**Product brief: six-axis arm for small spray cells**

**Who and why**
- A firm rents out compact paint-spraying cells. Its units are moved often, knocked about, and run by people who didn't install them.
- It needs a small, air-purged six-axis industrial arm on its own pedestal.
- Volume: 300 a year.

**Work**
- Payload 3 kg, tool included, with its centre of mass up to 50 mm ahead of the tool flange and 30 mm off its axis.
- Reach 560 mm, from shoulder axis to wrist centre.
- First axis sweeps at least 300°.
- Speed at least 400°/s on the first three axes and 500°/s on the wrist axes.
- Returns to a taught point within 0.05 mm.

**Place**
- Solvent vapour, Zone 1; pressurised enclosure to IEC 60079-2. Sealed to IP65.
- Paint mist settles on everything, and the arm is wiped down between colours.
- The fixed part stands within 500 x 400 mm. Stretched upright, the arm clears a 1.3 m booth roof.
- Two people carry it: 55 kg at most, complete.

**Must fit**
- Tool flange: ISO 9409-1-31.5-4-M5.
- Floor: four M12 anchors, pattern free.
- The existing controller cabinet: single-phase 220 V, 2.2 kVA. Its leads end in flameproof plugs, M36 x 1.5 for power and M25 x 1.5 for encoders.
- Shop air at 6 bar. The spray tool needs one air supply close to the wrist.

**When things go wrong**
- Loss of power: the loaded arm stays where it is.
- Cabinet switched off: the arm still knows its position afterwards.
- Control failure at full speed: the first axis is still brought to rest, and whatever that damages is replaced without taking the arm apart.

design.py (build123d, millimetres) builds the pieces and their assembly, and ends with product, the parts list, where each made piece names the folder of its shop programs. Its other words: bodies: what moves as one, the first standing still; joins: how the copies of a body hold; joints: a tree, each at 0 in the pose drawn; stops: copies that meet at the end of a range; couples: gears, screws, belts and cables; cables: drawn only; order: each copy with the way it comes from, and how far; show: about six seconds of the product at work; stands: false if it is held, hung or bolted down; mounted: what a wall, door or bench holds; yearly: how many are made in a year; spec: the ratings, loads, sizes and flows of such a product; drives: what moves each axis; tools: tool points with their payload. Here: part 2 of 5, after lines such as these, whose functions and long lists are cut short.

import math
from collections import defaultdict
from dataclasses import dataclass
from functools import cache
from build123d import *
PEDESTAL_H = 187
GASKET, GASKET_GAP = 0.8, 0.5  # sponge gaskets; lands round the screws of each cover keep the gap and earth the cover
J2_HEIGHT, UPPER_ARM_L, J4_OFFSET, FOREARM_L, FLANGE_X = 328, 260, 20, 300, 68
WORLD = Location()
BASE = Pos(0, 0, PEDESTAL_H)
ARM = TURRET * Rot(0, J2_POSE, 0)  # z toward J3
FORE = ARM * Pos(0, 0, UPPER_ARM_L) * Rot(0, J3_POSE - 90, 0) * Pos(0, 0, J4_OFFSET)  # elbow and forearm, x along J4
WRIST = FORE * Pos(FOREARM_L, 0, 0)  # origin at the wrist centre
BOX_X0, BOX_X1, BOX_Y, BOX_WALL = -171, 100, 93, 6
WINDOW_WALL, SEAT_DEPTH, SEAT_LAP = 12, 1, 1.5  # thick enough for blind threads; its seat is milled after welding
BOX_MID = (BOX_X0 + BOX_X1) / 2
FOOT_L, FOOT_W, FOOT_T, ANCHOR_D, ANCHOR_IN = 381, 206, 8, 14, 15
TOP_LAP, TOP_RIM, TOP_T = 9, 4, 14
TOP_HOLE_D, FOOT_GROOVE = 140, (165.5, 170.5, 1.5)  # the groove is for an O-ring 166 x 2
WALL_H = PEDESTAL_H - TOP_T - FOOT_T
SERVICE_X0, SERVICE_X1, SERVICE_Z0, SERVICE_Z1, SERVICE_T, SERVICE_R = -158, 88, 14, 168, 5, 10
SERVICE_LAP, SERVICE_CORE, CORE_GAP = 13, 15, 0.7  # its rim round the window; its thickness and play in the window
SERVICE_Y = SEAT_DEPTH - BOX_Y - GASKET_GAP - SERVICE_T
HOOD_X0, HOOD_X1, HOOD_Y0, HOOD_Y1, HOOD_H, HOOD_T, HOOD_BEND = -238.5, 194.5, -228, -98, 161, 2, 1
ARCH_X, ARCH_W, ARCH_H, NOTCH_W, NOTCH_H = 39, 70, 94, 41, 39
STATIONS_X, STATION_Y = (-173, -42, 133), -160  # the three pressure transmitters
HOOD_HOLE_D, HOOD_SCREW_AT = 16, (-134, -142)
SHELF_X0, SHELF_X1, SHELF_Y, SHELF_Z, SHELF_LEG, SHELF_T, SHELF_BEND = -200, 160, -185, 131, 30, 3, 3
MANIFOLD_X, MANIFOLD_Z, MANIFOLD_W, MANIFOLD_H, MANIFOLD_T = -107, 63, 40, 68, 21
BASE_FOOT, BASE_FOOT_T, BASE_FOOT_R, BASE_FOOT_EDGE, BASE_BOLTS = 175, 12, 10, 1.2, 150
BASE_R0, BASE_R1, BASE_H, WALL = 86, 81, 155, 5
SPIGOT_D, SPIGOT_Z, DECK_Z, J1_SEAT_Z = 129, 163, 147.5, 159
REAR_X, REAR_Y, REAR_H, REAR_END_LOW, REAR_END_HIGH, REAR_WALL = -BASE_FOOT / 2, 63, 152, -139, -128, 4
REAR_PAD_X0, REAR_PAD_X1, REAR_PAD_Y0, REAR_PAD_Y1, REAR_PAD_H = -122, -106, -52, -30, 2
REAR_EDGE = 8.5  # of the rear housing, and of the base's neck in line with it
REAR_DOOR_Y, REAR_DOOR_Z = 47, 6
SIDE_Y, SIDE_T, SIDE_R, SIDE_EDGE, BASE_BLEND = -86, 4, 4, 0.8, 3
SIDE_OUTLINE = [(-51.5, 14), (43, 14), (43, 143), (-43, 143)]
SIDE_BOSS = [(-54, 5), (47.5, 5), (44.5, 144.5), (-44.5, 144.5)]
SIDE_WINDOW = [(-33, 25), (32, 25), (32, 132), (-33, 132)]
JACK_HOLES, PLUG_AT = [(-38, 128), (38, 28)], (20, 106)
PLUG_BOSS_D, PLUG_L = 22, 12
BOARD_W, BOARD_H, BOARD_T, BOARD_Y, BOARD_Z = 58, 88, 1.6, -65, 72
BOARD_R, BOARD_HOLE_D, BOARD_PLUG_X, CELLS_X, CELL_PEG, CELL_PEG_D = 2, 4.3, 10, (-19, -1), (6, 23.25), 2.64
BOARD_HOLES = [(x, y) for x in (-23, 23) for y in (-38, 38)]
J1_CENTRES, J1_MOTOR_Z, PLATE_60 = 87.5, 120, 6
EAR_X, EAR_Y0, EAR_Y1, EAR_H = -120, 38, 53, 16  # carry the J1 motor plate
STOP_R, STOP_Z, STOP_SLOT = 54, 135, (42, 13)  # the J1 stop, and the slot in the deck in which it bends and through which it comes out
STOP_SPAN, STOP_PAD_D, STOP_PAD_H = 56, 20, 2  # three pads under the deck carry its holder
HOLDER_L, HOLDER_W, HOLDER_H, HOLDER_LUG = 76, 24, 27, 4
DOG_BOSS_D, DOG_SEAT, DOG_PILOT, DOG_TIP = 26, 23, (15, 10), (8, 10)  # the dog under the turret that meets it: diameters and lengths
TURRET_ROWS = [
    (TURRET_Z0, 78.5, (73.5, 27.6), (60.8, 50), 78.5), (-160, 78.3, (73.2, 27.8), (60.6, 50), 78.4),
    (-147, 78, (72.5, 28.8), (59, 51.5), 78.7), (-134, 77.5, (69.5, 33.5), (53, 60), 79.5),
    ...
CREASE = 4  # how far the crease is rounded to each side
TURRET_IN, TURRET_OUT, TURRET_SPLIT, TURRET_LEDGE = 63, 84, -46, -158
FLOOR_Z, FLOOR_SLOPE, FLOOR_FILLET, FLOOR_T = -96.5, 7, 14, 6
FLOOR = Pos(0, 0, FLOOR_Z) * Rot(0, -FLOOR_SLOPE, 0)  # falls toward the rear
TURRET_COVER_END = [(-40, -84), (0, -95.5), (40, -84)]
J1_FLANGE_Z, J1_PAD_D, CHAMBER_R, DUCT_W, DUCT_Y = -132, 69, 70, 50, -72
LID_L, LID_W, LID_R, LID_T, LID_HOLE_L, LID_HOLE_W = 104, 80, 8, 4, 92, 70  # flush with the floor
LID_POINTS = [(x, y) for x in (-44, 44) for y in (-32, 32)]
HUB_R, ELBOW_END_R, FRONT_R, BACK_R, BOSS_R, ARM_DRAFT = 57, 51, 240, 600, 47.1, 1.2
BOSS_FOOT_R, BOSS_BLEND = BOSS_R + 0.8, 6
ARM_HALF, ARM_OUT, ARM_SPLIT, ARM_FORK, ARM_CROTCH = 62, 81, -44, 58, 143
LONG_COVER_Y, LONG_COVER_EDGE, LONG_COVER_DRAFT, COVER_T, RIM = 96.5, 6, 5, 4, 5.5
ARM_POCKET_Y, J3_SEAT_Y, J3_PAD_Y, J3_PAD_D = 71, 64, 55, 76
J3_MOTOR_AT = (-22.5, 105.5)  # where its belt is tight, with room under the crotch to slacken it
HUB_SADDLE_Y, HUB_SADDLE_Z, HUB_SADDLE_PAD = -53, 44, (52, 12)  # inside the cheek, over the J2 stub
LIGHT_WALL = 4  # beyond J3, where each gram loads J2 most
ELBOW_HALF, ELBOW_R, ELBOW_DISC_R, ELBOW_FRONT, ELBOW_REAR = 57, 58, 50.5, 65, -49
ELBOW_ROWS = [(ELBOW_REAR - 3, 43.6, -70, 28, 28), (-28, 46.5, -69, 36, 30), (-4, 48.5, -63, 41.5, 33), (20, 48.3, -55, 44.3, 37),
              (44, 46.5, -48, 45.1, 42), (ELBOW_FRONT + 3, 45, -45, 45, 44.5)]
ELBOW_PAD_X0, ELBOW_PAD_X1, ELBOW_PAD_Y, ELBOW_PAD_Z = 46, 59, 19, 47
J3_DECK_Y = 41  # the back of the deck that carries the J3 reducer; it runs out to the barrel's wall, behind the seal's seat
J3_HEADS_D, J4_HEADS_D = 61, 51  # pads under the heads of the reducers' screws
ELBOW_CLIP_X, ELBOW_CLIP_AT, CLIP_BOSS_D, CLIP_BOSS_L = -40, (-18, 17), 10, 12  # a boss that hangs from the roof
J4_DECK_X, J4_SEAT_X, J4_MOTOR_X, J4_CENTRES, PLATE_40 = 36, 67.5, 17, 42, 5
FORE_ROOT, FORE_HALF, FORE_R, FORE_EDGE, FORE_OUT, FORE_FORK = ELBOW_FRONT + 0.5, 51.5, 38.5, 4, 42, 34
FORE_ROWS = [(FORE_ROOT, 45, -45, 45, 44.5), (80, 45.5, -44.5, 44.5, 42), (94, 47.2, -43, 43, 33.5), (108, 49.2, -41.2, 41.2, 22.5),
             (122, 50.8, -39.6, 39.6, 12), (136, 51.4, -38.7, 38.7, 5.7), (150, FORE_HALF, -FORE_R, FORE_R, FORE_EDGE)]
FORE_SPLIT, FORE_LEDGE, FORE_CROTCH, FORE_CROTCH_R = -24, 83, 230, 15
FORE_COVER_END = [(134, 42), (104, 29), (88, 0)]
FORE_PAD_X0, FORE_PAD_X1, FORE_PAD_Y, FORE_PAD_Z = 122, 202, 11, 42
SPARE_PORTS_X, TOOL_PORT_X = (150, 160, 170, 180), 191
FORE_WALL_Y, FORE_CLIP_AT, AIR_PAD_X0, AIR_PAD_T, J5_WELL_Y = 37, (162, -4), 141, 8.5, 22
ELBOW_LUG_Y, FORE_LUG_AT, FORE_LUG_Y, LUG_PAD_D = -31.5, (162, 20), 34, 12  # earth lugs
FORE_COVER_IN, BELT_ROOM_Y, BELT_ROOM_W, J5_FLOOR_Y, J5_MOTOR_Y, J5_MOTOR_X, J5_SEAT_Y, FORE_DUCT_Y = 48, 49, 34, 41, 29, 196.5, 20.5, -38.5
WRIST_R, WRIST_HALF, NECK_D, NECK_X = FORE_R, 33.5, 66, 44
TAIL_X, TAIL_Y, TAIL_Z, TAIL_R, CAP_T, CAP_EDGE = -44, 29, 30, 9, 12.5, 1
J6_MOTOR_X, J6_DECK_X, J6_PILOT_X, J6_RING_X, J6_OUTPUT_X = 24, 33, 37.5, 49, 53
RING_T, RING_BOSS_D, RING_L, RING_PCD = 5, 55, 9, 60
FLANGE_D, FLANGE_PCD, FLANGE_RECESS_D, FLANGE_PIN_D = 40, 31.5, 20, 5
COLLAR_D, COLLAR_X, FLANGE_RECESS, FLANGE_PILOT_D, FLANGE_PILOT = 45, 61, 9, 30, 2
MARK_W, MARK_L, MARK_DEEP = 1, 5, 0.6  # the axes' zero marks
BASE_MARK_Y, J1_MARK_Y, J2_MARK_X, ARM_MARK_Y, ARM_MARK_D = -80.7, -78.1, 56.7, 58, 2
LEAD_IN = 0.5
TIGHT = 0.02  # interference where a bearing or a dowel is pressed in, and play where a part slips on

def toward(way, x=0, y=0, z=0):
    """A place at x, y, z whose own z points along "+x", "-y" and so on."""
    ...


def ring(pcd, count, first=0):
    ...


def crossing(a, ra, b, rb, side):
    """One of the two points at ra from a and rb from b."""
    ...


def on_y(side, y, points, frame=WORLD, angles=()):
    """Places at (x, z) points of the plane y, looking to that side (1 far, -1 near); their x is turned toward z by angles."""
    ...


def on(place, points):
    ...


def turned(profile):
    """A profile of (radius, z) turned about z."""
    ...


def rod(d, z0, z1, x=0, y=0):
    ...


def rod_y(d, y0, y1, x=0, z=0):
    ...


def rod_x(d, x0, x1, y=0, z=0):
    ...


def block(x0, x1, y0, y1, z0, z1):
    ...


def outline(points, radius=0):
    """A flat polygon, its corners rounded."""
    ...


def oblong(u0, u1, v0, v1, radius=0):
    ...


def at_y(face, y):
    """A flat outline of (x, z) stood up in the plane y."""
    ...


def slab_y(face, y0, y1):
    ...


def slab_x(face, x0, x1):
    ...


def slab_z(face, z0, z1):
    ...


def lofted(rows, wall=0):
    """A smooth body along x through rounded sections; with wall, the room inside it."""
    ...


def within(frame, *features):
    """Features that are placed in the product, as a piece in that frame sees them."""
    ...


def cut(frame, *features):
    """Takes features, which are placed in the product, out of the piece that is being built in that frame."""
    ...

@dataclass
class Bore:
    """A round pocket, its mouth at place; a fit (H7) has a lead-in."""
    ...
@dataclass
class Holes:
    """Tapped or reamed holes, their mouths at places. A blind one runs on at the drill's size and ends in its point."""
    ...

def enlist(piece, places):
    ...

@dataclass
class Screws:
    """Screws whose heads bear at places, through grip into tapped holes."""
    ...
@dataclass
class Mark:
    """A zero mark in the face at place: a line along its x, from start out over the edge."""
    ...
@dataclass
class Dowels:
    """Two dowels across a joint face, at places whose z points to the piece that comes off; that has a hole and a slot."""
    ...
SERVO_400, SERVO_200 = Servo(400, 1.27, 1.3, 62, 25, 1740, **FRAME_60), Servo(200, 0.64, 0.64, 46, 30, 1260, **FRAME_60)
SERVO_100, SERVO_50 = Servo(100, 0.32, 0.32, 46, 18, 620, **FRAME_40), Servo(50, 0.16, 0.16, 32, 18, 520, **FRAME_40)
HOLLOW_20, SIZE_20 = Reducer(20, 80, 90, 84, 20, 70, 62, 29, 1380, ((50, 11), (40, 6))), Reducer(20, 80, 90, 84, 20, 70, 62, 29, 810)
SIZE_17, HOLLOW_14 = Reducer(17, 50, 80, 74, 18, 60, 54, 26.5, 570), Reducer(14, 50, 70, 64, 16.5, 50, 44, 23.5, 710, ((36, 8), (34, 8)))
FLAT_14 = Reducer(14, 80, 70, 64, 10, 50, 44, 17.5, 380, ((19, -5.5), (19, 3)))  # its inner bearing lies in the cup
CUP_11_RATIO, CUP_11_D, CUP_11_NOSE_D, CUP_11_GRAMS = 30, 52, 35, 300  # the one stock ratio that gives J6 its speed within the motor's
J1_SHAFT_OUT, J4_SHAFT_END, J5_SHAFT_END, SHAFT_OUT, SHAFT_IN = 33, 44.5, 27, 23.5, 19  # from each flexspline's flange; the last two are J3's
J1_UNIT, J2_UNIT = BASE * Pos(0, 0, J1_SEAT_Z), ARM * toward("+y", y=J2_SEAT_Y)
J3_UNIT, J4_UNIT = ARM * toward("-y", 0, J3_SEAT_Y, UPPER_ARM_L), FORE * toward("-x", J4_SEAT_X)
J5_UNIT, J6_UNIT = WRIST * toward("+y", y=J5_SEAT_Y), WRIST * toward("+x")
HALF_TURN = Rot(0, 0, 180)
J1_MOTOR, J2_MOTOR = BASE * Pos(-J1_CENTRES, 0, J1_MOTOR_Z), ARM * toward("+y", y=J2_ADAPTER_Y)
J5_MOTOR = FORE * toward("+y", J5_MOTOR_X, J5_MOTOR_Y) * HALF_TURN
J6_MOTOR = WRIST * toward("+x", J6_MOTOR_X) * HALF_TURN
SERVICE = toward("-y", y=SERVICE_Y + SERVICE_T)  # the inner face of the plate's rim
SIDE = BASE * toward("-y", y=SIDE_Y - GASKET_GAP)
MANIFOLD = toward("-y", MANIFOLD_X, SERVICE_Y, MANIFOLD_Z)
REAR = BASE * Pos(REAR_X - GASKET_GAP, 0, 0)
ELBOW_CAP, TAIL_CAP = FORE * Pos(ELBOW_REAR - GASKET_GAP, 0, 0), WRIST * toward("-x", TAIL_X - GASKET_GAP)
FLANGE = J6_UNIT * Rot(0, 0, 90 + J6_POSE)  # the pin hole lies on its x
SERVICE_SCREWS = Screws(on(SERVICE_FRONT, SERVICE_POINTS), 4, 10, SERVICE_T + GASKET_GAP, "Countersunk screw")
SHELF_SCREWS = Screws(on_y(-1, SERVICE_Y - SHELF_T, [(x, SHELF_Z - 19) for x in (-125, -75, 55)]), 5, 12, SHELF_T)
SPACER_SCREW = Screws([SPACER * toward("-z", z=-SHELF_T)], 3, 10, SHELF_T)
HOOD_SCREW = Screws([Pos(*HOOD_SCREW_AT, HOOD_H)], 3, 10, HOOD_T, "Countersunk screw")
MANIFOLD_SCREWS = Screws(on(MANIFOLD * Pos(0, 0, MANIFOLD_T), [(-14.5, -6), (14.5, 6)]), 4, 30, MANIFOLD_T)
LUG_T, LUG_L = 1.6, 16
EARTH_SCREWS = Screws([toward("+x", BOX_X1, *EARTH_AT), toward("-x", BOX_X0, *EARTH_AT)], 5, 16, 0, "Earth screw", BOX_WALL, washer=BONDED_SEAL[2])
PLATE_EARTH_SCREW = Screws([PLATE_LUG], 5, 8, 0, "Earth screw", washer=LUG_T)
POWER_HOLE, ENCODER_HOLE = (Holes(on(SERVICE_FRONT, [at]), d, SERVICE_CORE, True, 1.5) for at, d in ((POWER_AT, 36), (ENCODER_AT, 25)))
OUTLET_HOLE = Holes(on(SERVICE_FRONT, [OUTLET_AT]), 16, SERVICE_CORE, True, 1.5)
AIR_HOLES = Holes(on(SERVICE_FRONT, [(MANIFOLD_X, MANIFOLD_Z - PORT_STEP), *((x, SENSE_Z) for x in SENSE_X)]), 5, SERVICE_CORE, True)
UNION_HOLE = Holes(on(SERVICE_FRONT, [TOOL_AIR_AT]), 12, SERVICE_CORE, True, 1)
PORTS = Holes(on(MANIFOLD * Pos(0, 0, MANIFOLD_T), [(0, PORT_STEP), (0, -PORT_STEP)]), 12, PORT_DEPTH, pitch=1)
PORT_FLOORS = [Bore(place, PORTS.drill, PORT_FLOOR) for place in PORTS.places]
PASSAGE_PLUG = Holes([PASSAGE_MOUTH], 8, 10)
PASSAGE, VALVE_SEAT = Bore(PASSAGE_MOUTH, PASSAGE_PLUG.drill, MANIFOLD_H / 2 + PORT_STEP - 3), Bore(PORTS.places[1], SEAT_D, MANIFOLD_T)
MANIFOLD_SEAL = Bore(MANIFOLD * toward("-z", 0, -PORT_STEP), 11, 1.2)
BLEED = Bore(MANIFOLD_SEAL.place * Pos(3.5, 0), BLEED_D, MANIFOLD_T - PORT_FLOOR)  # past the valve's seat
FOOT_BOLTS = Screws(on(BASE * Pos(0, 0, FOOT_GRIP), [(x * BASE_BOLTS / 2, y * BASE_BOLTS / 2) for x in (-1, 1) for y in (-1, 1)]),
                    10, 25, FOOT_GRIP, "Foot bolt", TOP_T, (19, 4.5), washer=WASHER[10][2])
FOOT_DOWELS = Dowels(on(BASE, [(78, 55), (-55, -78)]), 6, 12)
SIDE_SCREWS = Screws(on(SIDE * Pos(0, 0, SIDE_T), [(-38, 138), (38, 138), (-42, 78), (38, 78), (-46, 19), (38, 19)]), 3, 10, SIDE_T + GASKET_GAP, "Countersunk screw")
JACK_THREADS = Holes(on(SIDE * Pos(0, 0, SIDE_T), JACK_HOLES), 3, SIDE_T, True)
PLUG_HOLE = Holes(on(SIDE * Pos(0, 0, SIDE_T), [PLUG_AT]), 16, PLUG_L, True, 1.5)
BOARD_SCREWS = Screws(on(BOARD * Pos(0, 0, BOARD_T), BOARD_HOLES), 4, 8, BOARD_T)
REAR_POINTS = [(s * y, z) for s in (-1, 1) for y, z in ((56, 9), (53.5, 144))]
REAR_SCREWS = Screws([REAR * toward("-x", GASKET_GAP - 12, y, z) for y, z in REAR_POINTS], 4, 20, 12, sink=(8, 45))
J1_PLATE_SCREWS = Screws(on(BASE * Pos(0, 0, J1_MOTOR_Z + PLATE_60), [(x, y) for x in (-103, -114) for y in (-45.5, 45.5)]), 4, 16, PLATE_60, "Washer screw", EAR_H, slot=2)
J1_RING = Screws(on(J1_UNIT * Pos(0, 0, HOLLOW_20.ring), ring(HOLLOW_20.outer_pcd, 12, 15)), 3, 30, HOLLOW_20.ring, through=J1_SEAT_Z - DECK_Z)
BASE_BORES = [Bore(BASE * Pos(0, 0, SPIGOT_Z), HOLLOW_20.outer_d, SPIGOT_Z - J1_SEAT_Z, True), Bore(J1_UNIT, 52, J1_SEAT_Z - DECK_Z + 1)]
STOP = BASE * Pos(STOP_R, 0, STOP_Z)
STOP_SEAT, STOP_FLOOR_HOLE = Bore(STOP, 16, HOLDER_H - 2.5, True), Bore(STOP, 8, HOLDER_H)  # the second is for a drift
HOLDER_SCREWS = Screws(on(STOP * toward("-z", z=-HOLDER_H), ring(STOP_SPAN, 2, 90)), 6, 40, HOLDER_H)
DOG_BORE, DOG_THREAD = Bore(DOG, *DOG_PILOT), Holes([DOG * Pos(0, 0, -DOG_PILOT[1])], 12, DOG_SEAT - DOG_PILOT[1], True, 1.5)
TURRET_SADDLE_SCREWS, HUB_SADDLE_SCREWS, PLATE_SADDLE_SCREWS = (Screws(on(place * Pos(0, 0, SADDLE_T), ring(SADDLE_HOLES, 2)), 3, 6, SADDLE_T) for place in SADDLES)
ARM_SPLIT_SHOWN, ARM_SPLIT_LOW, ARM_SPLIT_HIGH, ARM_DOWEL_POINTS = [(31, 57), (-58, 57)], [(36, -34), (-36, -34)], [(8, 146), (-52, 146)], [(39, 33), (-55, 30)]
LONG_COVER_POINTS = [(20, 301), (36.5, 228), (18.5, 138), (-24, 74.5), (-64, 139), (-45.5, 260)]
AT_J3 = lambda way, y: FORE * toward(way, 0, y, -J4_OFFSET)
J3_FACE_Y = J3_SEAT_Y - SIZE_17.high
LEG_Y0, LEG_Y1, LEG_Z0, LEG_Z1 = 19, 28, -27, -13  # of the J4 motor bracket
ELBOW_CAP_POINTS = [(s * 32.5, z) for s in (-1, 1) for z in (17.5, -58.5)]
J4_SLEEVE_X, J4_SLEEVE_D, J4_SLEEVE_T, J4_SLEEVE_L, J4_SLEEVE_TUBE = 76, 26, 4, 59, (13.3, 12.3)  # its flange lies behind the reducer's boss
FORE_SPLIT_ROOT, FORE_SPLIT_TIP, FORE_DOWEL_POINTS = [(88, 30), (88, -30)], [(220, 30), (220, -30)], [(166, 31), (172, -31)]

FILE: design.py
FORE_SPLIT_SCREWS = [Screws(on_y(-1, FORE_SPLIT - 10, FORE_SPLIT_ROOT, FORE), 3, 16, 10, "Cover screw", sink=(7, 14)),
                     Screws(on_y(-1, FORE_SPLIT - 10, FORE_SPLIT_TIP, FORE), 3, 16, 10, sink=(6.5, 9))]
FORE_DOWELS = Dowels(on_y(-1, FORE_SPLIT, FORE_DOWEL_POINTS, FORE), 4, 12)
FORE_COVER_REAR, FORE_COVER_FRONT = [(150, 33.5), (150, -33.5)], [(258, 33.5), (258, -33.5), (333.5, 0)]
FORE_COVER_SCREWS = {s: [Screws(on_y(s, s * (FORE_OUT + 5), points, FORE, angles), 3, 10, 5, "Cover screw", through, (8.5, 6), open=5)
                         for points, angles, through in ((FORE_COVER_REAR, (90, -90), 0), (FORE_COVER_FRONT, (90, -90, 0), FORE_OUT - FORE_FORK))] for s in (1, -1)}
AIR_PORTS = Holes(on(FORE * Pos(0, 0, FORE_PAD_Z), [(x, 0) for x in (*SPARE_PORTS_X, TOOL_PORT_X)]), 5, AIR_PAD_T, True)
FORE_LUG, = on_y(-1, FORE_LUG_Y, [FORE_LUG_AT], FORE, [180])
FORE_EARTH_SCREW = Screws([FORE_LUG], 5, 8, 0, "Earth screw", FORE_OUT - FORE_LUG_Y, washer=LUG_T)
J5_MOTOR_SCREWS = SERVO_50.screws(J5_MOTOR, 10, PLATE_40)
J5_PLATE_SCREWS = Screws(on(J5_MOTOR * Pos(0, 0, PLATE_40), [(x, z) for x in (-9, 9) for z in (-26, 26)]), 3, 12, PLATE_40, "Washer screw", J5_MOTOR_Y - J5_WELL_Y, slot=1.5)
J5_FACE_Y = J5_SEAT_Y + FLAT_14.high
J5_OUT = Screws(on(WRIST * toward("+y", y=J5_FLOOR_Y), ring(FLAT_14.inner_pcd, 6)), 3, 10, J5_FLOOR_Y - J5_FACE_Y, "Countersunk screw")
J5_CHEEK_BORES = [Bore(WRIST * toward("-y", y=FORE_FORK), FLAT_14.inner_d, J5_FACE_Y - FORE_FORK, True), Bore(WRIST * toward("-y", y=J5_FACE_Y), FLAT_14.ends[1][0] + 1, 5)]
J5_RING_SINK = 4  # the heads lie under the J5 seal
J5_RING = Screws([J5_UNIT * Rot(0, 0, a + b) * Pos(FLAT_14.outer_pcd / 2, 0, FLAT_14.ring - J5_RING_SINK) for a in (90, 270) for b in (-22.5, 0, 22.5)],
                 3, 12, FLAT_14.ring - J5_RING_SINK, sink=(6, J5_RING_SINK), open=2)
J5_WRIST_BORES = [Bore(WRIST * toward("+y", y=WRIST_HALF), FLAT_14.outer_d, WRIST_HALF - J5_SEAT_Y, True)]

J6_MOTOR_SCREWS = SERVO_50.screws(J6_MOTOR, 12, J6_PILOT_X - J6_MOTOR_X)
J6_BORES = [Bore(J6_UNIT * Pos(0, 0, NECK_X), CUP_11_D, NECK_X - J6_PILOT_X, True), Bore(J6_UNIT * Pos(0, 0, J6_PILOT_X), CUP_11_NOSE_D + 1, J6_PILOT_X - J6_DECK_X),
            Bore(J6_UNIT * Pos(0, 0, J6_DECK_X), SERVO_50.pilot, J6_DECK_X - J6_MOTOR_X + 1)]
RING_FACE = J6_UNIT * Pos(0, 0, J6_RING_X + RING_T)
J6_RING = Screws(on(RING_FACE, ring(RING_PCD, 8, 15)), 2.5, 16, J6_RING_X + RING_T - NECK_X, "Cover screw")
RING_SCREWS = Screws(on(RING_FACE, ring(RING_PCD, 4, 45) + ring(RING_PCD, 2, 163)), 2.5, 8, RING_T, "Cover screw", J6_RING_X - NECK_X)
RING_JACKS = Holes(on(RING_FACE, ring(RING_PCD, 2, 75)), 2.5, RING_T, True)
FLANGE_FACE = FLANGE * Pos(0, 0, FLANGE_X)
J6_OUT = Screws(on(FLANGE_FACE * Pos(0, 0, -FLANGE_RECESS), ring(13, 6)), 3, 10, FLANGE_X - FLANGE_RECESS - J6_OUTPUT_X - FLANGE_PILOT)
TOOL_HOLES = Holes(on(FLANGE_FACE, ring(FLANGE_PCD, 4, 45)), 5, 8)
TOOL_PIN_HOLE = Holes(on(FLANGE_FACE, ring(FLANGE_PCD, 1)), FLANGE_PIN_D, 6, reamed=True)
CLOCK = FLANGE * Pos(0, 12.5, J6_OUTPUT_X + FLANGE_PILOT)  # a dowel sets the flange on the reducer one way only
CLOCK_PIN, CLOCK_HOLE = enlist("Dowel 3x6", [CLOCK * Pos(0, 0, -3)]), Holes([CLOCK], 3 - TIGHT, 3.5, reamed=True)
TAIL_SCREWS = Screws(on(TAIL_CAP * Pos(0, 0, 6 - GASKET_GAP), [(z, y) for z in (-25.8, 25.8) for y in (-14, 14)]), 3, 12, 6, sink=(6, 8))
# each wave generator sits on a flat and is drawn onto its shaft's end
WEB = 2
J2_END = Screws([J2_MOTOR * Pos(0, 0, SERVO_400.shaft_l + WEB)], 4, 12, WEB, "Thread lock screw")
J3_END = Screws([J3_UNIT * Pos(0, 0, SHAFT_IN + WEB)], 3, 10, WEB, "Thread lock screw")
J6_END = Screws([J6_MOTOR * Pos(0, 0, SERVO_50.shaft_l + WEB)], 3, 10, WEB, "Thread lock screw")
# the holes that these screws are driven through are the grease ports of J2 and J3
GREASE_BOSS, GREASE_PLUG_L = (20, 3), 5
J2_PORT, J3_PORT = (Holes([frame * Pos(0, 0, unit.high + GREASE_BOSS[1])], 12, GREASE_PLUG_L + 0.5, True, 1) for frame, unit in ((J2_UNIT, SIZE_20), (J3_UNIT, SIZE_17)))
# zero marks in pairs, in the faces on both sides of a joint's gap
J3_MARKS = [Mark(ARM * toward("-y", 0, ARM_FORK, UPPER_ARM_L) * HALF_TURN, 47, ELBOW_END_R + 1), Mark(AT_J3("+y", ELBOW_HALF) * Rot(0, 0, -90), 47, ELBOW_DISC_R)]
J4_MARKS = [Mark(FORE * toward(way, x) * Rot(0, 0, 90), 42, 45) for way, x in (("+x", ELBOW_FRONT), ("-x", FORE_ROOT))]
J5_MARKS = [Mark(WRIST * toward(way, y=y) * Rot(0, 0, a), FORE_R - 3, FORE_R) for way, y, a in (("+y", -FORE_FORK, 90), ("-y", -WRIST_HALF, -90))]
J6_MARKS = [Mark(RING_FACE * Rot(0, 0, 270), RING_PCD / 2, NECK_D / 2), Mark(FLANGE_FACE * HALF_TURN, FLANGE_D / 2 - 3, FLANGE_D / 2)]


# ---------------------------------------------------------------- outer bodies, from which castings and covers are cut
@cache
def base_skin():
    half, skirt = BASE_FOOT / 2, BASE_R0 + BASE_BLEND
    with BuildPart() as foot:
        extrude(oblong(-half, half, -half, half, BASE_FOOT_R), BASE_FOOT_T, taper=1)
        fillet(foot.faces().sort_by(Axis.Z)[-1].edges(), BASE_FOOT_EDGE)
    with BuildPart() as neck:  # toward the rear housing
        low, high = ([(REAR_X, -y), (-35, -y - 6), (-35, y + 6), (REAR_X, y)] for y in (REAR_Y + 1, REAR_Y - 2))
        loft([outline(low), Pos(0, 0, REAR_H) * outline(high)], ruled=True)
        fillet(neck.faces().sort_by(Axis.Z)[-1].edges().filter_by(Axis.Y, reverse=True), REAR_EDGE)
    with BuildPart() as p:
        add(turned([(0, 1), (BASE_R0 + 0.5, 1), (BASE_R1, BASE_H), (0, BASE_H)]))
        # the boss under the side plate
        add(slab_y(outline(SIDE_BOSS, 5), SIDE_Y - 10, -50))
        fillet(p.edges(Select.NEW), BASE_BLEND)
        add(block(-99, 99, SIDE_Y - 10, SIDE_Y, 0, BASE_H), mode=Mode.SUBTRACT)
        with BuildSketch(Plane.XZ):
            with BuildLine():
                Polyline((skirt, BASE_FOOT_T), (skirt, 1), (0, 1), (0, BASE_FOOT_T + BASE_BLEND), (BASE_R0, BASE_FOOT_T + BASE_BLEND))
                RadiusArc((BASE_R0, BASE_FOOT_T + BASE_BLEND), (skirt, BASE_FOOT_T), -3.2)
            make_face()
        revolve(axis=Axis.Z)
        add(block(-half + 0.5, half - 0.5, -half + 0.5, half - 0.5, 0, BASE_H), mode=Mode.INTERSECT)
        add(foot.part)
        add(neck.part)
    return p.part


def turret_section(z, front, flank, crease, side, wall=0):
    """The half x > 0 of a level section: side, rounded crease, front, rounded crease, side."""
    tip, top = Vector(front - 1.5 * wall, 0, z), Vector(0, side - wall, z)
    flank, crease = Vector(flank[0] - 1.5 * wall, flank[1], z), Vector(crease[0] - 1.5 * wall, crease[1] - wall, z)
    knee = Vector(crease.X * (0.5 + 0.25 * (top.Y - crease.Y) / top.Y), top.Y, z)
    leave, reach = (knee - crease).normalized(), (flank + Vector(0.25 * max(60 - flank.Y, 0), 0, 0) - crease).normalized()
    a, b = crease + leave * CREASE, crease + reach * CREASE
    run = reach * (flank - b).length
    flip = lambda v: Vector(v.X, -v.Y, v.Z)
    return [Edge.make_bezier(top, knee, a), Edge.make_bezier(a, crease, b),
            Edge.make_spline([b, flank, tip, flip(flank), flip(b)], tangents=[run, -flip(run)], parameters=[0, 1, 2.2, 3.4, 4.4], scale=False),
            Edge.make_bezier(flip(b), flip(crease), flip(a)), Edge.make_bezier(flip(a), flip(knee), flip(top))]


@cache
def turret_skin(wall=0):
    """Round at the base, flaring into two cheeks; above J2 the last section is turned about the axis."""
    halves = [turret_section(*row, wall) for row in TURRET_ROWS]
    with BuildPart() as p:
        add(Solid.make_loft([Wire(half + [edge.rotate(Axis.Z, 180) for edge in half]) for half in halves]))
        axis = Edge.make_line(halves[-1][-1] @ 1, halves[-1][0] @ 0)
        revolve(Face(Wire(halves[-1] + [axis])), Axis((0, 0, 0), (0, -1, 0)), 180)
    return p.part


@cache
def turret_gap():
    """The room between the cheeks, over the sloping floor."""
    return FLOOR * slab_x(oblong(-TURRET_IN, TURRET_IN, 0, 220, FLOOR_FILLET), -110, 110)


def turret_cover_outline(gap=0):
    (x0, z0), (_, low), (x1, _) = TURRET_COVER_END
    with BuildSketch() as s:
        with BuildLine():
            ThreePointArc((x0, z0 + gap), (0, low + gap), (x1, z0 + gap))
            Polyline((x1, z0 + gap), (80, z0 + gap), (80, 80), (-80, 80), (-80, z0 + gap), (x0, z0 + gap))
        make_face()
    return s.sketch.face()


HUB, ELBOW_END = Vector(0, 0), Vector(0, UPPER_ARM_L)
FRONT_CENTRE = crossing(HUB, FRONT_R + HUB_R, ELBOW_END, FRONT_R + ELBOW_END_R, 1)
BACK_CENTRE = crossing(HUB, BACK_R - HUB_R, ELBOW_END, BACK_R - ELBOW_END_R, 1)
BOSS_CENTRE = crossing(FRONT_CENTRE, FRONT_R + BOSS_R, BACK_CENTRE, BACK_R - BOSS_R, 1)


def arm_outline(grow=0, low=HUB, low_r=HUB_R):
    """The bowed outline: two round ends, a hollow front and a round back."""
    front = lambda c: FRONT_CENTRE + (c - FRONT_CENTRE).normalized() * (FRONT_R - grow)
    back = lambda c: BACK_CENTRE + (c - BACK_CENTRE).normalized() * (BACK_R + grow)
    mid = (low + ELBOW_END) / 2
    with BuildSketch() as s:
        with BuildLine():
            ThreePointArc(back(low), low - Vector(0, low_r + grow), front(low))
            ThreePointArc(front(low), front(mid), front(ELBOW_END))
            ThreePointArc(front(ELBOW_END), ELBOW_END + Vector(0, ELBOW_END_R + grow), back(ELBOW_END))
            ThreePointArc(back(ELBOW_END), back(mid), back(low))
        make_face()
    return s.sketch.face()


def long_outline(grow=0):
    return arm_outline(grow, BOSS_CENTRE, BOSS_R)


def arm_shoulder(grow=0):
    """The hub's end of the arm, outside the boss of the long cover."""
    x, z = BOSS_CENTRE.X, BOSS_CENTRE.Y
    with BuildSketch() as s:
        add(oblong(-100, 100, -80, z))
        with Locations((x, z)):
            Circle(BOSS_FOOT_R + grow, mode=Mode.SUBTRACT)
    return s.sketch.face()


def blended_shoulder(floor, top):
    """What is cut away over the shoulder; the boss runs into it with a blend."""
    with BuildPart() as p:
        add(slab_y(arm_shoulder(), floor, top))
        fillet(p.edges().filter_by(GeomType.CIRCLE).filter_by(lambda e: abs(e.center().Y - floor) < 0.1), BOSS_BLEND)
    return p.part


@cache
def arm_skin(out=ARM_OUT, half=ARM_HALF):
    """Drafted both ways from the middle; the bosses for the long covers stand out on both sides."""
    slope = math.tan(math.radians(ARM_DRAFT))
    with BuildPart() as p:
        extrude(at_y(arm_outline(ARM_OUT * slope), 0), out, both=True, taper=ARM_DRAFT)
        add([blended_shoulder(s * half, s * (out + 1)) for s in (1, -1)], mode=Mode.SUBTRACT)
    return p.part


@cache
def arm_gap():
    """The fork for the elbow."""
    with BuildSketch() as s:
        with Locations((0, ARM_CROTCH + 150)):
            SlotOverall(300, 2 * ARM_FORK, rotation=90)
    return slab_x(s.sketch.face(), -90, 90)


def elbow_barrel(wall=0, half=ELBOW_HALF):
    r, disc, y = ELBOW_R - wall, ELBOW_DISC_R - wall, half - 1.2 * wall
    with BuildPart() as p:
        with BuildSketch():
            with BuildLine():
                Polyline((disc + 1.5, -y + 5), (disc, -y), (0, -y), (0, y), (disc, y), (disc + 1.5, y - 5))
                Spline((disc + 1.5, y - 5), (r - 2.5, 42 - wall), (r - 0.8, 28), (r, 0), (r - 0.8, -28), (r - 2.5, wall - 42), (disc + 1.5, -y + 5))
            make_face()
        revolve(axis=Axis.Y)
    return Pos(0, 0, -J4_OFFSET) * p.part


@cache
def elbow_skin(stock=0):
    """A barrel about J3 and a snout along J4, with a pad on top for the user's brackets."""
    with BuildPart() as p:
        add(lofted(ELBOW_ROWS))
        add(elbow_barrel(half=ELBOW_HALF + stock))
        add(block(ELBOW_REAR - stock, ELBOW_FRONT + stock, -99, 99, -99, 99), mode=Mode.INTERSECT)
        pad = oblong(ELBOW_PAD_X0, ELBOW_PAD_X1, -ELBOW_PAD_Y, ELBOW_PAD_Y, 3)
        extrude(Pos(0, 0, ELBOW_PAD_Z + stock) * pad, 12, dir=(0, 0, -1))
    return p.part


def forearm_pad(start=FORE_PAD_X0):
    return oblong(start, FORE_PAD_X1, -FORE_PAD_Y, FORE_PAD_Y, 3)


@cache
def forearm_skin():
    """Round at the root, running out into a flat bar with a round end; a pad on top carries the air ports."""
    start = FORE_ROWS[-1][0]
    with BuildPart() as bar:
        with BuildSketch(Plane.XZ):
            with Locations((FOREARM_L - 100, 0)):
                SlotCenterToCenter(200, 2 * FORE_R)
        extrude(amount=FORE_HALF, both=True)
        fillet(bar.edges().filter_by(lambda e: abs(e.center().Y) > FORE_HALF - 1), FORE_EDGE)
        add(block(0, start, -99, 99, -99, 99), mode=Mode.SUBTRACT)
    with BuildPart() as p:
        add(lofted(FORE_ROWS))
        add(bar.part)
        extrude(Pos(0, 0, FORE_PAD_Z) * forearm_pad(), 6, dir=(0, 0, -1), taper=-15)
    return p.part


@cache
def forearm_gap():
    return slab_z(oblong(FORE_CROTCH, 400, -FORE_FORK, FORE_FORK, FORE_CROTCH_R), -60, 60)


def forearm_cover_outline(gap=0):
    (x0, z0), (x1, z1), (x2, _) = FORE_COVER_END
    with BuildSketch() as s:
        with BuildLine():
            ThreePointArc((x1 + gap, z1 - gap), (x2 + gap, 0), (x1 + gap, gap - z1))
            Polyline((x1 + gap, gap - z1), (x0 + gap, gap - z0), (360, -z0), (360, z0), (x0 + gap, z0 - gap), (x1 + gap, z1 - gap))
        make_face()
    return s.sketch.face()


@cache
def wrist_skin(stock=0):
    """A barrel about J5, a neck for the J6 reducer and a tail over the J6 motor."""
    with BuildPart() as p:
        add(rod_y(2 * WRIST_R, -WRIST_HALF - stock, WRIST_HALF + stock))
        add(rod_x(NECK_D, 0, NECK_X + stock))
        add(lofted([(TAIL_X - stock, TAIL_Y, -TAIL_Z, TAIL_Z, TAIL_R), (-5, TAIL_Y + 2, -TAIL_Z - 2, TAIL_Z + 2, TAIL_R + 2)]))
    return p.part


# ---------------------------------------------------------------- rooms that the cores leave
@cache
def base_room():
    with BuildPart() as p:
        add(turned([(0, -1), (BASE_R0 - WALL, -1), (BASE_R1 - WALL, DECK_Z), (0, DECK_Z)]))
        add(block(REAR_X - 3, -30, -REAR_DOOR_Y, REAR_DOOR_Y, REAR_DOOR_Z, DECK_Z))
        add(slab_x(oblong(-57, 57, 22, 132, 8), REAR_X + 7, -30))
        add(slab_y(outline(SIDE_WINDOW, 5), SIDE_Y - 3, -50))
        add([*board_lugs(), stop_boss(), *stop_pads()], mode=Mode.SUBTRACT)
    return p.part


def stop_boss():
    """Under the J1 stop's slot, tied to deck and wall."""
    r = STOP_PAD_D / 2 + 1
    return slab_z(oblong(STOP_R - r, BASE_R0 + r, -STOP_SPAN / 2 - r, STOP_SPAN / 2 + r, r), STOP_Z + STOP_PAD_H, DECK_Z + 1)


def stop_pads(stock=0):
    return [rod(STOP_PAD_D, STOP_Z - stock, STOP_Z + STOP_PAD_H, STOP_R, k * STOP_SPAN / 2) for k in (-1, 0, 1)]


def stop_slot_outline(play=0):
    with BuildSketch() as s:
        SlotOverall(*(size - play for size in STOP_SLOT), rotation=90)
    return s.sketch.face()


def stop_slot():
    return slab_z(Pos(STOP_R, 0) * stop_slot_outline(), STOP_Z - 0.5, SPIGOT_Z)


def board_lugs():
    lugs = []
    for x, z in BOARD_HOLES:
        s, z = math.copysign(1, x), z + BOARD_Z
        shape = outline([(x - 5 * s, BOARD_Y + 12), (x - 5 * s, BOARD_Y), (31 * s, BOARD_Y), (31 * s, SIDE_Y + 5), (42 * s, SIDE_Y + 5), (42 * s, BOARD_Y), (34 * s, BOARD_Y + 12)])
        lugs.append(slab_z(shape, z - 5.5, z + 5.5))
    return lugs


def base_ears():
    """Two ears behind the base carry the J1 motor's plate."""
    return [block(EAR_X, REAR_X + 4, s * EAR_Y0, s * EAR_Y1, J1_MOTOR_Z - EAR_H, J1_MOTOR_Z) for s in (-1, 1)]


@cache
def turret_room():
    """The chamber over the J1 flange and the duct up the near cheek."""
    duct = [(-88, -52), (DUCT_Y, -52), (DUCT_Y, -84), (-64, -99), (-54, -104), (-40, -104), (-40, J1_FLANGE_Z + 2), (-64, J1_FLANGE_Z + 2), (-72, -120), (-76, -104), (-80, -90), (-88, -84)]
    with BuildPart() as p:
        with BuildSketch(Plane.XY.offset(J1_FLANGE_Z - 1)):
            Circle(CHAMBER_R)
            add([oblong(s * 40, s * 80, -80, -30) for s in (-1, 1)], mode=Mode.SUBTRACT)
            add(oblong(-80, 80, -80, -56), mode=Mode.SUBTRACT)
        extrude(amount=50)
        add([FLOOR * block(-99, 99, -99, 99, -FLOOR_T, 60), rod(J1_PAD_D, J1_FLANGE_Z - 2, J1_FLANGE_Z)], mode=Mode.SUBTRACT)
        add(slab_x(outline(duct), -DUCT_W / 2, DUCT_W / 2))
        with BuildSketch(Plane.XY.offset(J1_FLANGE_Z - 10)):  # the dog's boss, tied to the wall
            with Locations((-STOP_R - 10, 0)):
                SlotCenterToCenter(20, DOG_BOSS_D)
        extrude(amount=DOG_SEAT, mode=Mode.SUBTRACT)
        add([FLOOR * slab_z(lid_outline(4), -LID_T - WALL, 0), *(FLOOR * rod(10, -15, 0, *q) for q in LID_POINTS)], mode=Mode.SUBTRACT)
    return p.part


def lid_outline(grow=0):
    return oblong(-LID_L / 2 - grow, LID_L / 2 + grow, -LID_W / 2 - grow, LID_W / 2 + grow, LID_R + grow)


def lid_hole():
    with BuildSketch() as s:
        SlotOverall(LID_HOLE_L, LID_HOLE_W)
    return s.sketch.face()


def lid_way():
    return FLOOR * slab_z(lid_hole(), -LID_T - WALL - 1, 1)


def lid_recess():
    return FLOOR * slab_z(lid_outline(0.3), -LID_T - GASKET_GAP, 1.5)


def long_pocket(grow=0):
    """The room under a long cover, between the bosses of its screws."""
    with BuildSketch() as s:
        add(long_outline(-RIM))
        with Locations(LONG_COVER_POINTS):
            Circle(5.5, mode=Mode.SUBTRACT)
        offset(amount=-6)
        offset(amount=6 + grow)
    return s.sketch.face()


@cache
def arm_room(stock=0):
    x, z = J3_MOTOR_AT
    with BuildPart() as p:
        add(slab_y(arm_outline(-4), WALL - ARM_HALF, ARM_HALF - WALL))
        add(block(-99, 99, -99, 99, ARM_CROTCH + 9, 400), mode=Mode.SUBTRACT)
        add(slab_y((long_outline(-9) & oblong(-99, 99, ARM_CROTCH + 4, ARM_CROTCH + 32)).face(), -ARM_HALF, ARM_POCKET_Y - WALL))  # up into the fork's roots
        add(rod_x(2 * (ARM_FORK + WALL), -99, 99, 0, ARM_CROTCH + ARM_FORK), mode=Mode.SUBTRACT)
        add([rod_y(2 * HUB_R + 4, 29, 70), rod_y(J3_PAD_D, J3_PAD_Y - stock, 70, x, z)], mode=Mode.SUBTRACT)
        add(rod_y(76, -ARM_OUT - stock, -50, BOSS_CENTRE.X, BOSS_CENTRE.Y))
        add([rod_y(18, -ARM_HALF, -29, *q) for q in ARM_SPLIT_SHOWN] + [rod_y(15, -ARM_HALF, -29, *q) for q in ARM_SPLIT_LOW + ARM_DOWEL_POINTS]
            + [rod_y(13, -ARM_OUT - 1, -29, *q) for q in ARM_SPLIT_HIGH], mode=Mode.SUBTRACT)
        add(slab_y(hub_saddle_pad(), -ARM_HALF, HUB_SADDLE_Y + stock), mode=Mode.SUBTRACT)
    return p.part


def hub_saddle_pad(grow=0):
    x, z = (size / 2 + grow for size in HUB_SADDLE_PAD)
    return oblong(-x, x, HUB_SADDLE_Z - z, HUB_SADDLE_Z + z, 4)

@cache
def elbow_room(stock=0):
    with BuildPart() as p:
        add(elbow_barrel(LIGHT_WALL) & block(ELBOW_REAR + WALL, 99, -99, 99, -99, 99))
        add(lofted(ELBOW_ROWS, LIGHT_WALL))
        add([block(J4_DECK_X + 1, 99, -99, 99, -99, 99), slab_x(deck_pad(), J4_DECK_X - stock, 45)], mode=Mode.SUBTRACT)
        add([rod_y(2 * ELBOW_R, J3_DECK_Y, 70, 0, -J4_OFFSET), rod_y(69, J3_FACE_Y - 5, 70, 0, -J4_OFFSET), rod_y(J3_HEADS_D, J3_FACE_Y - 6 - stock, 70, 0, -J4_OFFSET)], mode=Mode.SUBTRACT)
        add([rod_x(11, ELBOW_REAR - 9, ELBOW_REAR + 11, y, z) for y, z in ELBOW_CAP_POINTS], mode=Mode.SUBTRACT)
        (y, z), end = ELBOW_CLIP_AT, ELBOW_CLIP_X + CLIP_BOSS_L
        add([rod_x(CLIP_BOSS_D, ELBOW_CLIP_X - stock, end, y, z), block(ELBOW_CLIP_X + 1.5, end, y - 4, y + 4, z, 45)], mode=Mode.SUBTRACT)
    return p.part


def deck_pad():
    """The raised back of the J4 deck, under the screw heads, the earth lug and the bracket's legs."""
    with BuildSketch() as s:
        Circle(J4_HEADS_D / 2)
        add(oblong(-LEG_Y1, LEG_Y1, LEG_Z0 - 1, LEG_Z1 + 1, 5))
        with Locations((ELBOW_LUG_Y + 4, 0)):
            SlotCenterToCenter(8, LUG_PAD_D)
    return s.sketch.face()


@cache
def forearm_room():
    z, end, root, flat = FORE_R - LIGHT_WALL, FORE_CROTCH - WALL, J4_SEAT_X + 13.5, 134
    with BuildPart() as p:
        add(lofted([(root, 37.5, -39.5, 39.5, 33), (98, 37.5, -38, 38, 24), (116, 37.5, -35.8, 35.8, 12), (flat, FORE_WALL_Y, -z, z, 6)]))
        add(rod_x(J4_SLEEVE_D + 10, root - 1, root + 3), mode=Mode.SUBTRACT)
        add(slab_x(oblong(-FORE_WALL_Y, FORE_WALL_Y, -z, z, 6), flat, J5_MOTOR_X - 28))
        add(slab_x(oblong(-FORE_WALL_Y, J5_WELL_Y, -z, z, 6), flat, end))
        add(slab_z(forearm_pad(AIR_PAD_X0), FORE_PAD_Z - AIR_PAD_T, FORE_PAD_Z), mode=Mode.SUBTRACT)
        add(slab_y(oblong(132, end - 1, -25, 25, 8), -FORE_HALF - 1, -30))
        add(slab_y(oblong(J5_MOTOR_X - 23, J5_MOTOR_X + 23, -21.5, 21.5, 4), 15, J5_MOTOR_Y + 3))
        add([rod_y(11, -60, FORE_SPLIT + 12, *q) for q in FORE_SPLIT_ROOT + FORE_SPLIT_TIP + FORE_DOWEL_POINTS]
            + [block(root - 1, x, -60, FORE_SPLIT + 12, at - 5.5, at + 5.5) for x, at in FORE_SPLIT_ROOT]
            + [rod_y(9, s * 31, s * 60, *q) for q in FORE_COVER_REAR for s in (-1, 1)], mode=Mode.SUBTRACT)
        with BuildSketch(Plane.XZ.offset(-FORE_LUG_Y)):  # the earth lug's pad, tied to the wall of the motor's well
            with Locations((FORE_LUG_AT[0] + 2, FORE_LUG_AT[1])):
                SlotCenterToCenter(4, LUG_PAD_D)
        extrude(amount=FORE_LUG_Y - FORE_OUT, mode=Mode.SUBTRACT)
    return p.part


def j6_motor_seat(grow=0):
    half = 20.5 + grow
    return oblong(-half, half, -half, half, 7.5)


def wrist_room(stock=0):
    """Round the J6 motor, wider on the near side for its leads and hollowed above and below; the motor's seat stands 1 proud of the end."""
    high = TAIL_Z - LIGHT_WALL + 0.5
    with BuildPart() as p:
        add(slab_x(oblong(-24, 23, -21.5, 21.5, 4), TAIL_X - 5, J6_MOTOR_X + 1))
        add([slab_x(oblong(-22, 8, -high, high, 4), TAIL_X + 11, 16), rod_y(2 * WRIST_R - 9, -22, 8) & block(-40, 20, -40, 40, -40, 40)])
        add(slab_x(j6_motor_seat(), J6_MOTOR_X - stock, J6_MOTOR_X + 2), mode=Mode.SUBTRACT)
    return p.part


# ---------------------------------------------------------------- pedestal, hood and purge manifold
FOOT = Pos(BOX_MID, 0, 0)
SIDE_WALLS = [toward("-y", y=WINDOW_WALL - BOX_Y), toward("-y", y=BOX_Y)]
END_WALLS = [Location(Plane.YZ.offset(x)) for x in (BOX_X1 - BOX_WALL, BOX_X0)]
TOP = Pos(0, 0, PEDESTAL_H - TOP_T)


def service_outline(grow=0, radius=SERVICE_R):
    return oblong(SERVICE_X0 - grow, SERVICE_X1 + grow, SERVICE_Z0 - grow, SERVICE_Z1 + grow, radius)


def service_window(gap=0):
    return service_outline(-SERVICE_LAP - gap, 8)


def make_pedestal_foot():
    with BuildPart() as p:
        with BuildSketch():
            RectangleRounded(FOOT_L, FOOT_W, 3)
            with GridLocations(FOOT_L - 2 * ANCHOR_IN, FOOT_W - 2 * ANCHOR_IN, 2, 2):
                Circle(ANCHOR_D / 2, mode=Mode.SUBTRACT)  # M12 anchors
        extrude(amount=FOOT_T)
    return p.part


def make_blind_wall():
    with BuildPart() as p:
        extrude(oblong(BOX_X0, BOX_X1, FOOT_T, FOOT_T + WALL_H), BOX_WALL)
    return p.part


def make_window_wall():
    with BuildPart() as p:
        extrude(oblong(BOX_X0, BOX_X1, FOOT_T, FOOT_T + WALL_H), WINDOW_WALL)
        extrude(service_window(), WINDOW_WALL, mode=Mode.SUBTRACT)
        extrude(Pos(0, 0, WINDOW_WALL) * service_outline(SEAT_LAP, SERVICE_R + SEAT_LAP), -SEAT_DEPTH, mode=Mode.SUBTRACT)
        cut(SIDE_WALLS[0], SERVICE_SCREWS.tapped)
    return p.part


def make_end_wall():
    with BuildPart() as p:
        extrude(oblong(WINDOW_WALL - BOX_Y, BOX_Y - BOX_WALL, FOOT_T, FOOT_T + WALL_H), BOX_WALL)
        cut(END_WALLS[0], EARTH_SCREWS.tapped)
    return p.part


def box_outline(grow, radius):
    return oblong(BOX_X0 - grow, BOX_X1 + grow, -BOX_Y - grow, BOX_Y + grow, radius)


TOP_OUTLINE, TOP_REBATE = box_outline(TOP_LAP, 3), box_outline(-1, 2)


def make_pedestal_top():
    """One thick plate on the walls, its brim milled thin; the weld fills the step under it. The base stands on it, metal on metal."""
    inner, outer, deep = FOOT_GROOVE
    with BuildPart() as p:
        extrude(TOP_REBATE, TOP_T - TOP_RIM)
        add(slab_z(TOP_OUTLINE, TOP_T - TOP_RIM, TOP_T))
        with Locations((0, 0, TOP_T)):
            Hole(TOP_HOLE_D / 2)
        with BuildSketch(Plane.XY.offset(TOP_T)):
            Circle(outer / 2)
            Circle(inner / 2, mode=Mode.SUBTRACT)
        extrude(amount=-deep, mode=Mode.SUBTRACT)
        cut(TOP, FOOT_BOLTS.tapped, FOOT_DOWELS.fast)
    return p.part


def make_service_plate():
    """Its thick middle stands in the window, so that screw holes stay blind and ports get their full thread."""
    with BuildPart() as p:
        extrude(service_outline(), SERVICE_T)
        extrude(service_window(CORE_GAP), SERVICE_T - SERVICE_CORE)
        add(within(SERVICE, SERVICE_SCREWS.lands()))
        cut(SERVICE, SERVICE_SCREWS.clear, SHELF_SCREWS.tapped, MANIFOLD_SCREWS.tapped, PLATE_SADDLE_SCREWS.tapped, PLATE_EARTH_SCREW.tapped,
            POWER_HOLE, ENCODER_HOLE, OUTLET_HOLE, AIR_HOLES, UNION_HOLE)
    return p.part


def folded(points, thickness, radius):
    """The section of a sheet whose outer face runs through points, with the sheet to the right of that path."""
    points = [Vector(*q) for q in points]
    normals = [Vector((b - a).Y, (a - b).X).normalized() for a, b in zip(points, points[1:])]
    shifts = [normals[0], *((a + b) / (1 + a.dot(b)) for a, b in zip(normals, normals[1:])), normals[-1]]
    inner = [q + shift * thickness for q, shift in zip(points, shifts)]
    with BuildSketch() as s:
        Polygon(*points, *inner[::-1], align=None)
        for k, (a, b) in enumerate(zip(normals, normals[1:]), 1):
            right = a.cross(b).Z < 0
            for corner, r in ((points[k], radius + thickness * right), (inner[k], radius + thickness * (not right))):
                fillet(s.vertices().sort_by_distance(corner)[0], r)
    face = s.sketch.face()
    return face if face.normal_at().Z > 0 else -face


def hood_openings():
    """The arch for the controller's leads and a notch over each gland, as (x, z)."""
    with BuildSketch() as s:
        for x, width, high in [(ARCH_X, ARCH_W, ARCH_H), *((x, NOTCH_W, NOTCH_H) for x in STATIONS_X)]:
            with Locations((x, 0)):
                SlotOverall(2 * high, width, rotation=90)
    return s.sketch


def make_hood():
    """Top, front and two ends folded from one blank; the back and the corners stay open."""
    bend = HOOD_T + HOOD_BEND
    with BuildPart() as p:
        add(slab_y(folded([(HOOD_X0, 0), (HOOD_X0, HOOD_H), (HOOD_X1, HOOD_H), (HOOD_X1, 0)], HOOD_T, HOOD_BEND), HOOD_Y0 + bend, HOOD_Y1))
        add(slab_x(folded([(HOOD_Y0, 0), (HOOD_Y0, HOOD_H), (HOOD_Y0 + 10, HOOD_H)], HOOD_T, HOOD_BEND), HOOD_X0 + bend, HOOD_X1 - bend))
        add([slab_y(f, HOOD_Y0, HOOD_Y0 + HOOD_T) for f in hood_openings().faces()], mode=Mode.SUBTRACT)
        with Locations([(x, STATION_Y, HOOD_H) for x in STATIONS_X]):
            Hole(HOOD_HOLE_D / 2, HOOD_T)
        cut(WORLD, HOOD_SCREW.clear)
    return p.part


def shelf_slots():
    with BuildSketch() as s:
        with Locations([(x, STATION_Y - 30) for x in STATIONS_X]):
            SlotCenterToCenter(60, 20.5, rotation=90)
    return s.sketch


def make_shelf():
    """An angle on the service plate."""
    with BuildPart() as p:
        add(slab_x(folded([(SHELF_Y, SHELF_Z), (SERVICE_Y, SHELF_Z), (SERVICE_Y, SHELF_Z - SHELF_LEG)], SHELF_T, SHELF_BEND), SHELF_X0, SHELF_X1))
        extrude(Pos(0, 0, SHELF_Z) * shelf_slots(), -SHELF_T, mode=Mode.SUBTRACT)
        cut(WORLD, SHELF_SCREWS.clear, SPACER_SCREW.clear)
    return p.part


def make_manifold():
    """Air from the regulator goes down the passage to the valve, whose nose shuts the way into the pedestal."""
    with BuildPart() as p:
        with BuildSketch():
            Rectangle(MANIFOLD_W, MANIFOLD_H)
        extrude(amount=MANIFOLD_T)
        cut(MANIFOLD, PORTS, *PORT_FLOORS, MANIFOLD_SCREWS.clear, MANIFOLD_SEAL, PASSAGE_PLUG, PASSAGE, VALVE_SEAT, BLEED)
    return p.part


# ---------------------------------------------------------------- base
def side_seat():
    return slab_y(oblong(-64, 58, BASE_FOOT_T + 0.5, BASE_H + 1), SIDE_Y - 2, SIDE_Y)


@cache
def make_base():
    with BuildPart() as p:
        add(base_skin())
        add(rod(SPIGOT_D, BASE_H - 1, SPIGOT_Z))  # carries the J1 wear ring
        chamfer(p.faces().sort_by(Axis.Z)[-1].edges(), LEAD_IN)
        add([base_room(), side_seat(), stop_slot()], mode=Mode.SUBTRACT)
        add(base_ears())
        cut(BASE, *BASE_BORES, FOOT_BOLTS.clear, FOOT_DOWELS.loose, FOOT_DOWELS.slot, J1_RING.tapped, HOLDER_SCREWS.tapped, J1_PLATE_SCREWS.tapped,
            REAR_SCREWS.tapped, SIDE_SCREWS.tapped, BOARD_SCREWS.tapped)
        add(block(-MARK_W / 2, MARK_W / 2, -BASE_R0, BASE_MARK_Y, BASE_H - MARK_L, BASE_H), mode=Mode.SUBTRACT)  # zero mark
    return p.part


def rear_body(wall=0, past=0):
    """The rear housing's outer body, or the room in it: a box whose back leans in. Its x starts at the gasket."""
    def section(inset):
        return outline([(inset - REAR_Y - 1, 1 + inset), (REAR_Y + 1 - inset, 1 + inset), (REAR_Y - 2 - inset, REAR_H - inset), (inset - REAR_Y + 2, REAR_H - inset)], REAR_EDGE - wall)
    lean = math.degrees(math.atan2(REAR_END_HIGH - REAR_END_LOW, REAR_H))
    back = Pos(REAR_END_LOW - REAR_X + wall, 0, 0) * Rot(0, lean, 0)
    with BuildPart() as p:
        loft([Plane.YZ.offset(past) * section(wall), back * (Plane.YZ * section(wall + 1.2))], ruled=True)
        fillet(p.faces().filter_by(GeomType.PLANE).sort_by(Axis.X)[0].edges(), 2 if wall else 4)
    return p.part


def rear_pad():
    return slab_z(oblong(REAR_PAD_X0 - REAR_X, REAR_PAD_X1 - REAR_X, REAR_PAD_Y0, REAR_PAD_Y1, 3), REAR_H - 2, REAR_H + REAR_PAD_H)


def rear_room(past=1):
    columns = [toward("-x", past, y, z) * Solid.make_cone(7.5, 8.5, 60) for y, z in REAR_POINTS]
    return rear_body(REAR_WALL, past).cut(*columns)


@cache
def make_rear_housing():
    with BuildPart() as p:
        add([rear_body(), rear_pad()])
        add(rear_room(), mode=Mode.SUBTRACT)
        add(within(REAR, REAR_SCREWS.lands()))
        cut(REAR, REAR_SCREWS.clear)
    return p.part


def make_side_plate():
    with BuildPart() as p:
        extrude(outline(SIDE_OUTLINE, SIDE_R), SIDE_T)
        chamfer(p.faces().sort_by(Axis.Z)[-1].edges(), SIDE_EDGE)
        add(rod(PLUG_BOSS_D, SIDE_T - PLUG_L, 0, *PLUG_AT))
        add(within(SIDE, SIDE_SCREWS.lands()))
        cut(SIDE, SIDE_SCREWS.clear, JACK_THREADS, PLUG_HOLE)
    return p.part


STOP_ROOT_D, STOP_NECK_D, STOP_TIP_D, STOP_TIP_Z, STOP_TIP_L, STOP_SUNK, STOP_BLEND = 12, 9, 7, 37, 11, 0.6, 1.5
STOP_SHANK_R, STOP_TUBE = (STOP_SEAT.d - TIGHT) / 2, (6.7, STOP_NECK_D)
STOP_PROFILE = [(STOP_TIP_D / 2 - LEAD_IN, STOP_TIP_Z + STOP_TIP_L), (STOP_TIP_D / 2, STOP_TIP_Z + STOP_TIP_L - LEAD_IN), (STOP_TIP_D / 2, STOP_TIP_Z), (STOP_NECK_D / 2, STOP_TIP_Z),
                (STOP_ROOT_D / 2, -STOP_SUNK, STOP_BLEND), (STOP_SHANK_R, -STOP_SUNK), (STOP_SHANK_R, LEAD_IN - STOP_SEAT.depth), (STOP_SHANK_R - LEAD_IN, -STOP_SEAT.depth)]


def make_j1_stop():
    """A bend pin that stands in its holder; its shank is wider than the slot in the deck, which keeps it down.

    In an overrun at full speed, load and reach (82 J) it folds at its root, at 6.5 kN, through 0.35 rad. Its tip then lies 19 off the middle, within the slot,
    so it comes straight down with the holder, from behind the side plate."""
    with BuildPart() as p:
        add(revolved([(0, STOP_TIP_Z + STOP_TIP_L), *STOP_PROFILE, (0, -STOP_SEAT.depth)]))
    return p.part


def holder_outline():
    with BuildSketch() as s:
        SlotOverall(HOLDER_L, HOLDER_W, rotation=90)
    return s.sketch.face()


def holder_lugs():
    """Two half-round lugs fill the ends of the slot, and keep the blow off the screws."""
    half = (STOP_SLOT[0] - STOP_SLOT[1]) / 2
    return [slab_z(face, 0, HOLDER_LUG) for face in (stop_slot_outline(0.1) - oblong(-9, 9, -half, half)).faces()]


def make_stop_holder():
    with BuildPart() as p:
        extrude(holder_outline(), -HOLDER_H)
        add(holder_lugs())
        cut(STOP, STOP_SEAT, STOP_FLOOR_HOLE, HOLDER_SCREWS.clear)
    return p.part


DOG_RELIEF, DOG_SLOT = (9.8, 3), (1.5, 1.5)  # diameter and width; width and depth, for a screwdriver
DOG_PLAY = 0.1  # the pilot is hardened and not ground
DOG_PILOT_R, DOG_END = (DOG_PILOT[0] - DOG_PLAY) / 2, 0.5 - DOG_SEAT
DOG_TIP_PROFILE = [(DOG_TIP[0] / 2 - LEAD_IN, DOG_TIP[1]), (DOG_TIP[0] / 2, DOG_TIP[1] - LEAD_IN), (DOG_TIP[0] / 2, 0, STOP_BLEND), (DOG_PILOT_R, 0)]
DOG_SHANK_PROFILE = [(DOG_THREAD.d / 2 - 1.2, DOG_END), (DOG_THREAD.d / 2, DOG_END + 1.2), (DOG_THREAD.d / 2, -DOG_PILOT[1]), (DOG_PILOT_R - 0.3, -DOG_PILOT[1]), (DOG_PILOT_R, 0.5 - DOG_PILOT[1])]


def make_stop_dog():
    """Screwed into the turret with thread lock, against its shoulder. The wide pilot keeps the blow on its seat at 130 MPa.."""
    with BuildPart() as p:
        add(revolved([(0, DOG_TIP[1]), *DOG_TIP_PROFILE, *DOG_SHANK_PROFILE[::-1], (0, DOG_END)]))
        with BuildSketch(Plane.XY.offset(-DOG_PILOT[1])):
            Circle(DOG_THREAD.d / 2)
            Circle(DOG_RELIEF[0] / 2, mode=Mode.SUBTRACT)
        extrude(amount=-DOG_RELIEF[1], mode=Mode.SUBTRACT)
        with BuildSketch(Plane.XY.offset(DOG_TIP[1])):
            Rectangle(DOG_TIP[0] + 1, DOG_SLOT[0])
        extrude(amount=-DOG_SLOT[1], mode=Mode.SUBTRACT)
    return p.part


def make_battery_board():
    with BuildPart() as p:
        with BuildSketch():
            RectangleRounded(BOARD_W, BOARD_H, BOARD_R)
            with Locations(BOARD_HOLES):
                Circle(BOARD_HOLE_D / 2, mode=Mode.SUBTRACT)
            with Locations([(x + s * CELL_PEG[0], s * CELL_PEG[1]) for x in CELLS_X for s in (-1, 1)]):
                Circle(CELL_PEG_D / 2, mode=Mode.SUBTRACT)  # pegs of the two AA cells' holders
        extrude(amount=BOARD_T)
    return p.part


def motor_plate(shape, servo, thickness, frame, *holes):
    with BuildPart() as p:
        extrude(shape, thickness)
        cut(frame, Bore(frame * Pos(0, 0, thickness), servo.pilot, thickness, True), *holes)
    return p.part
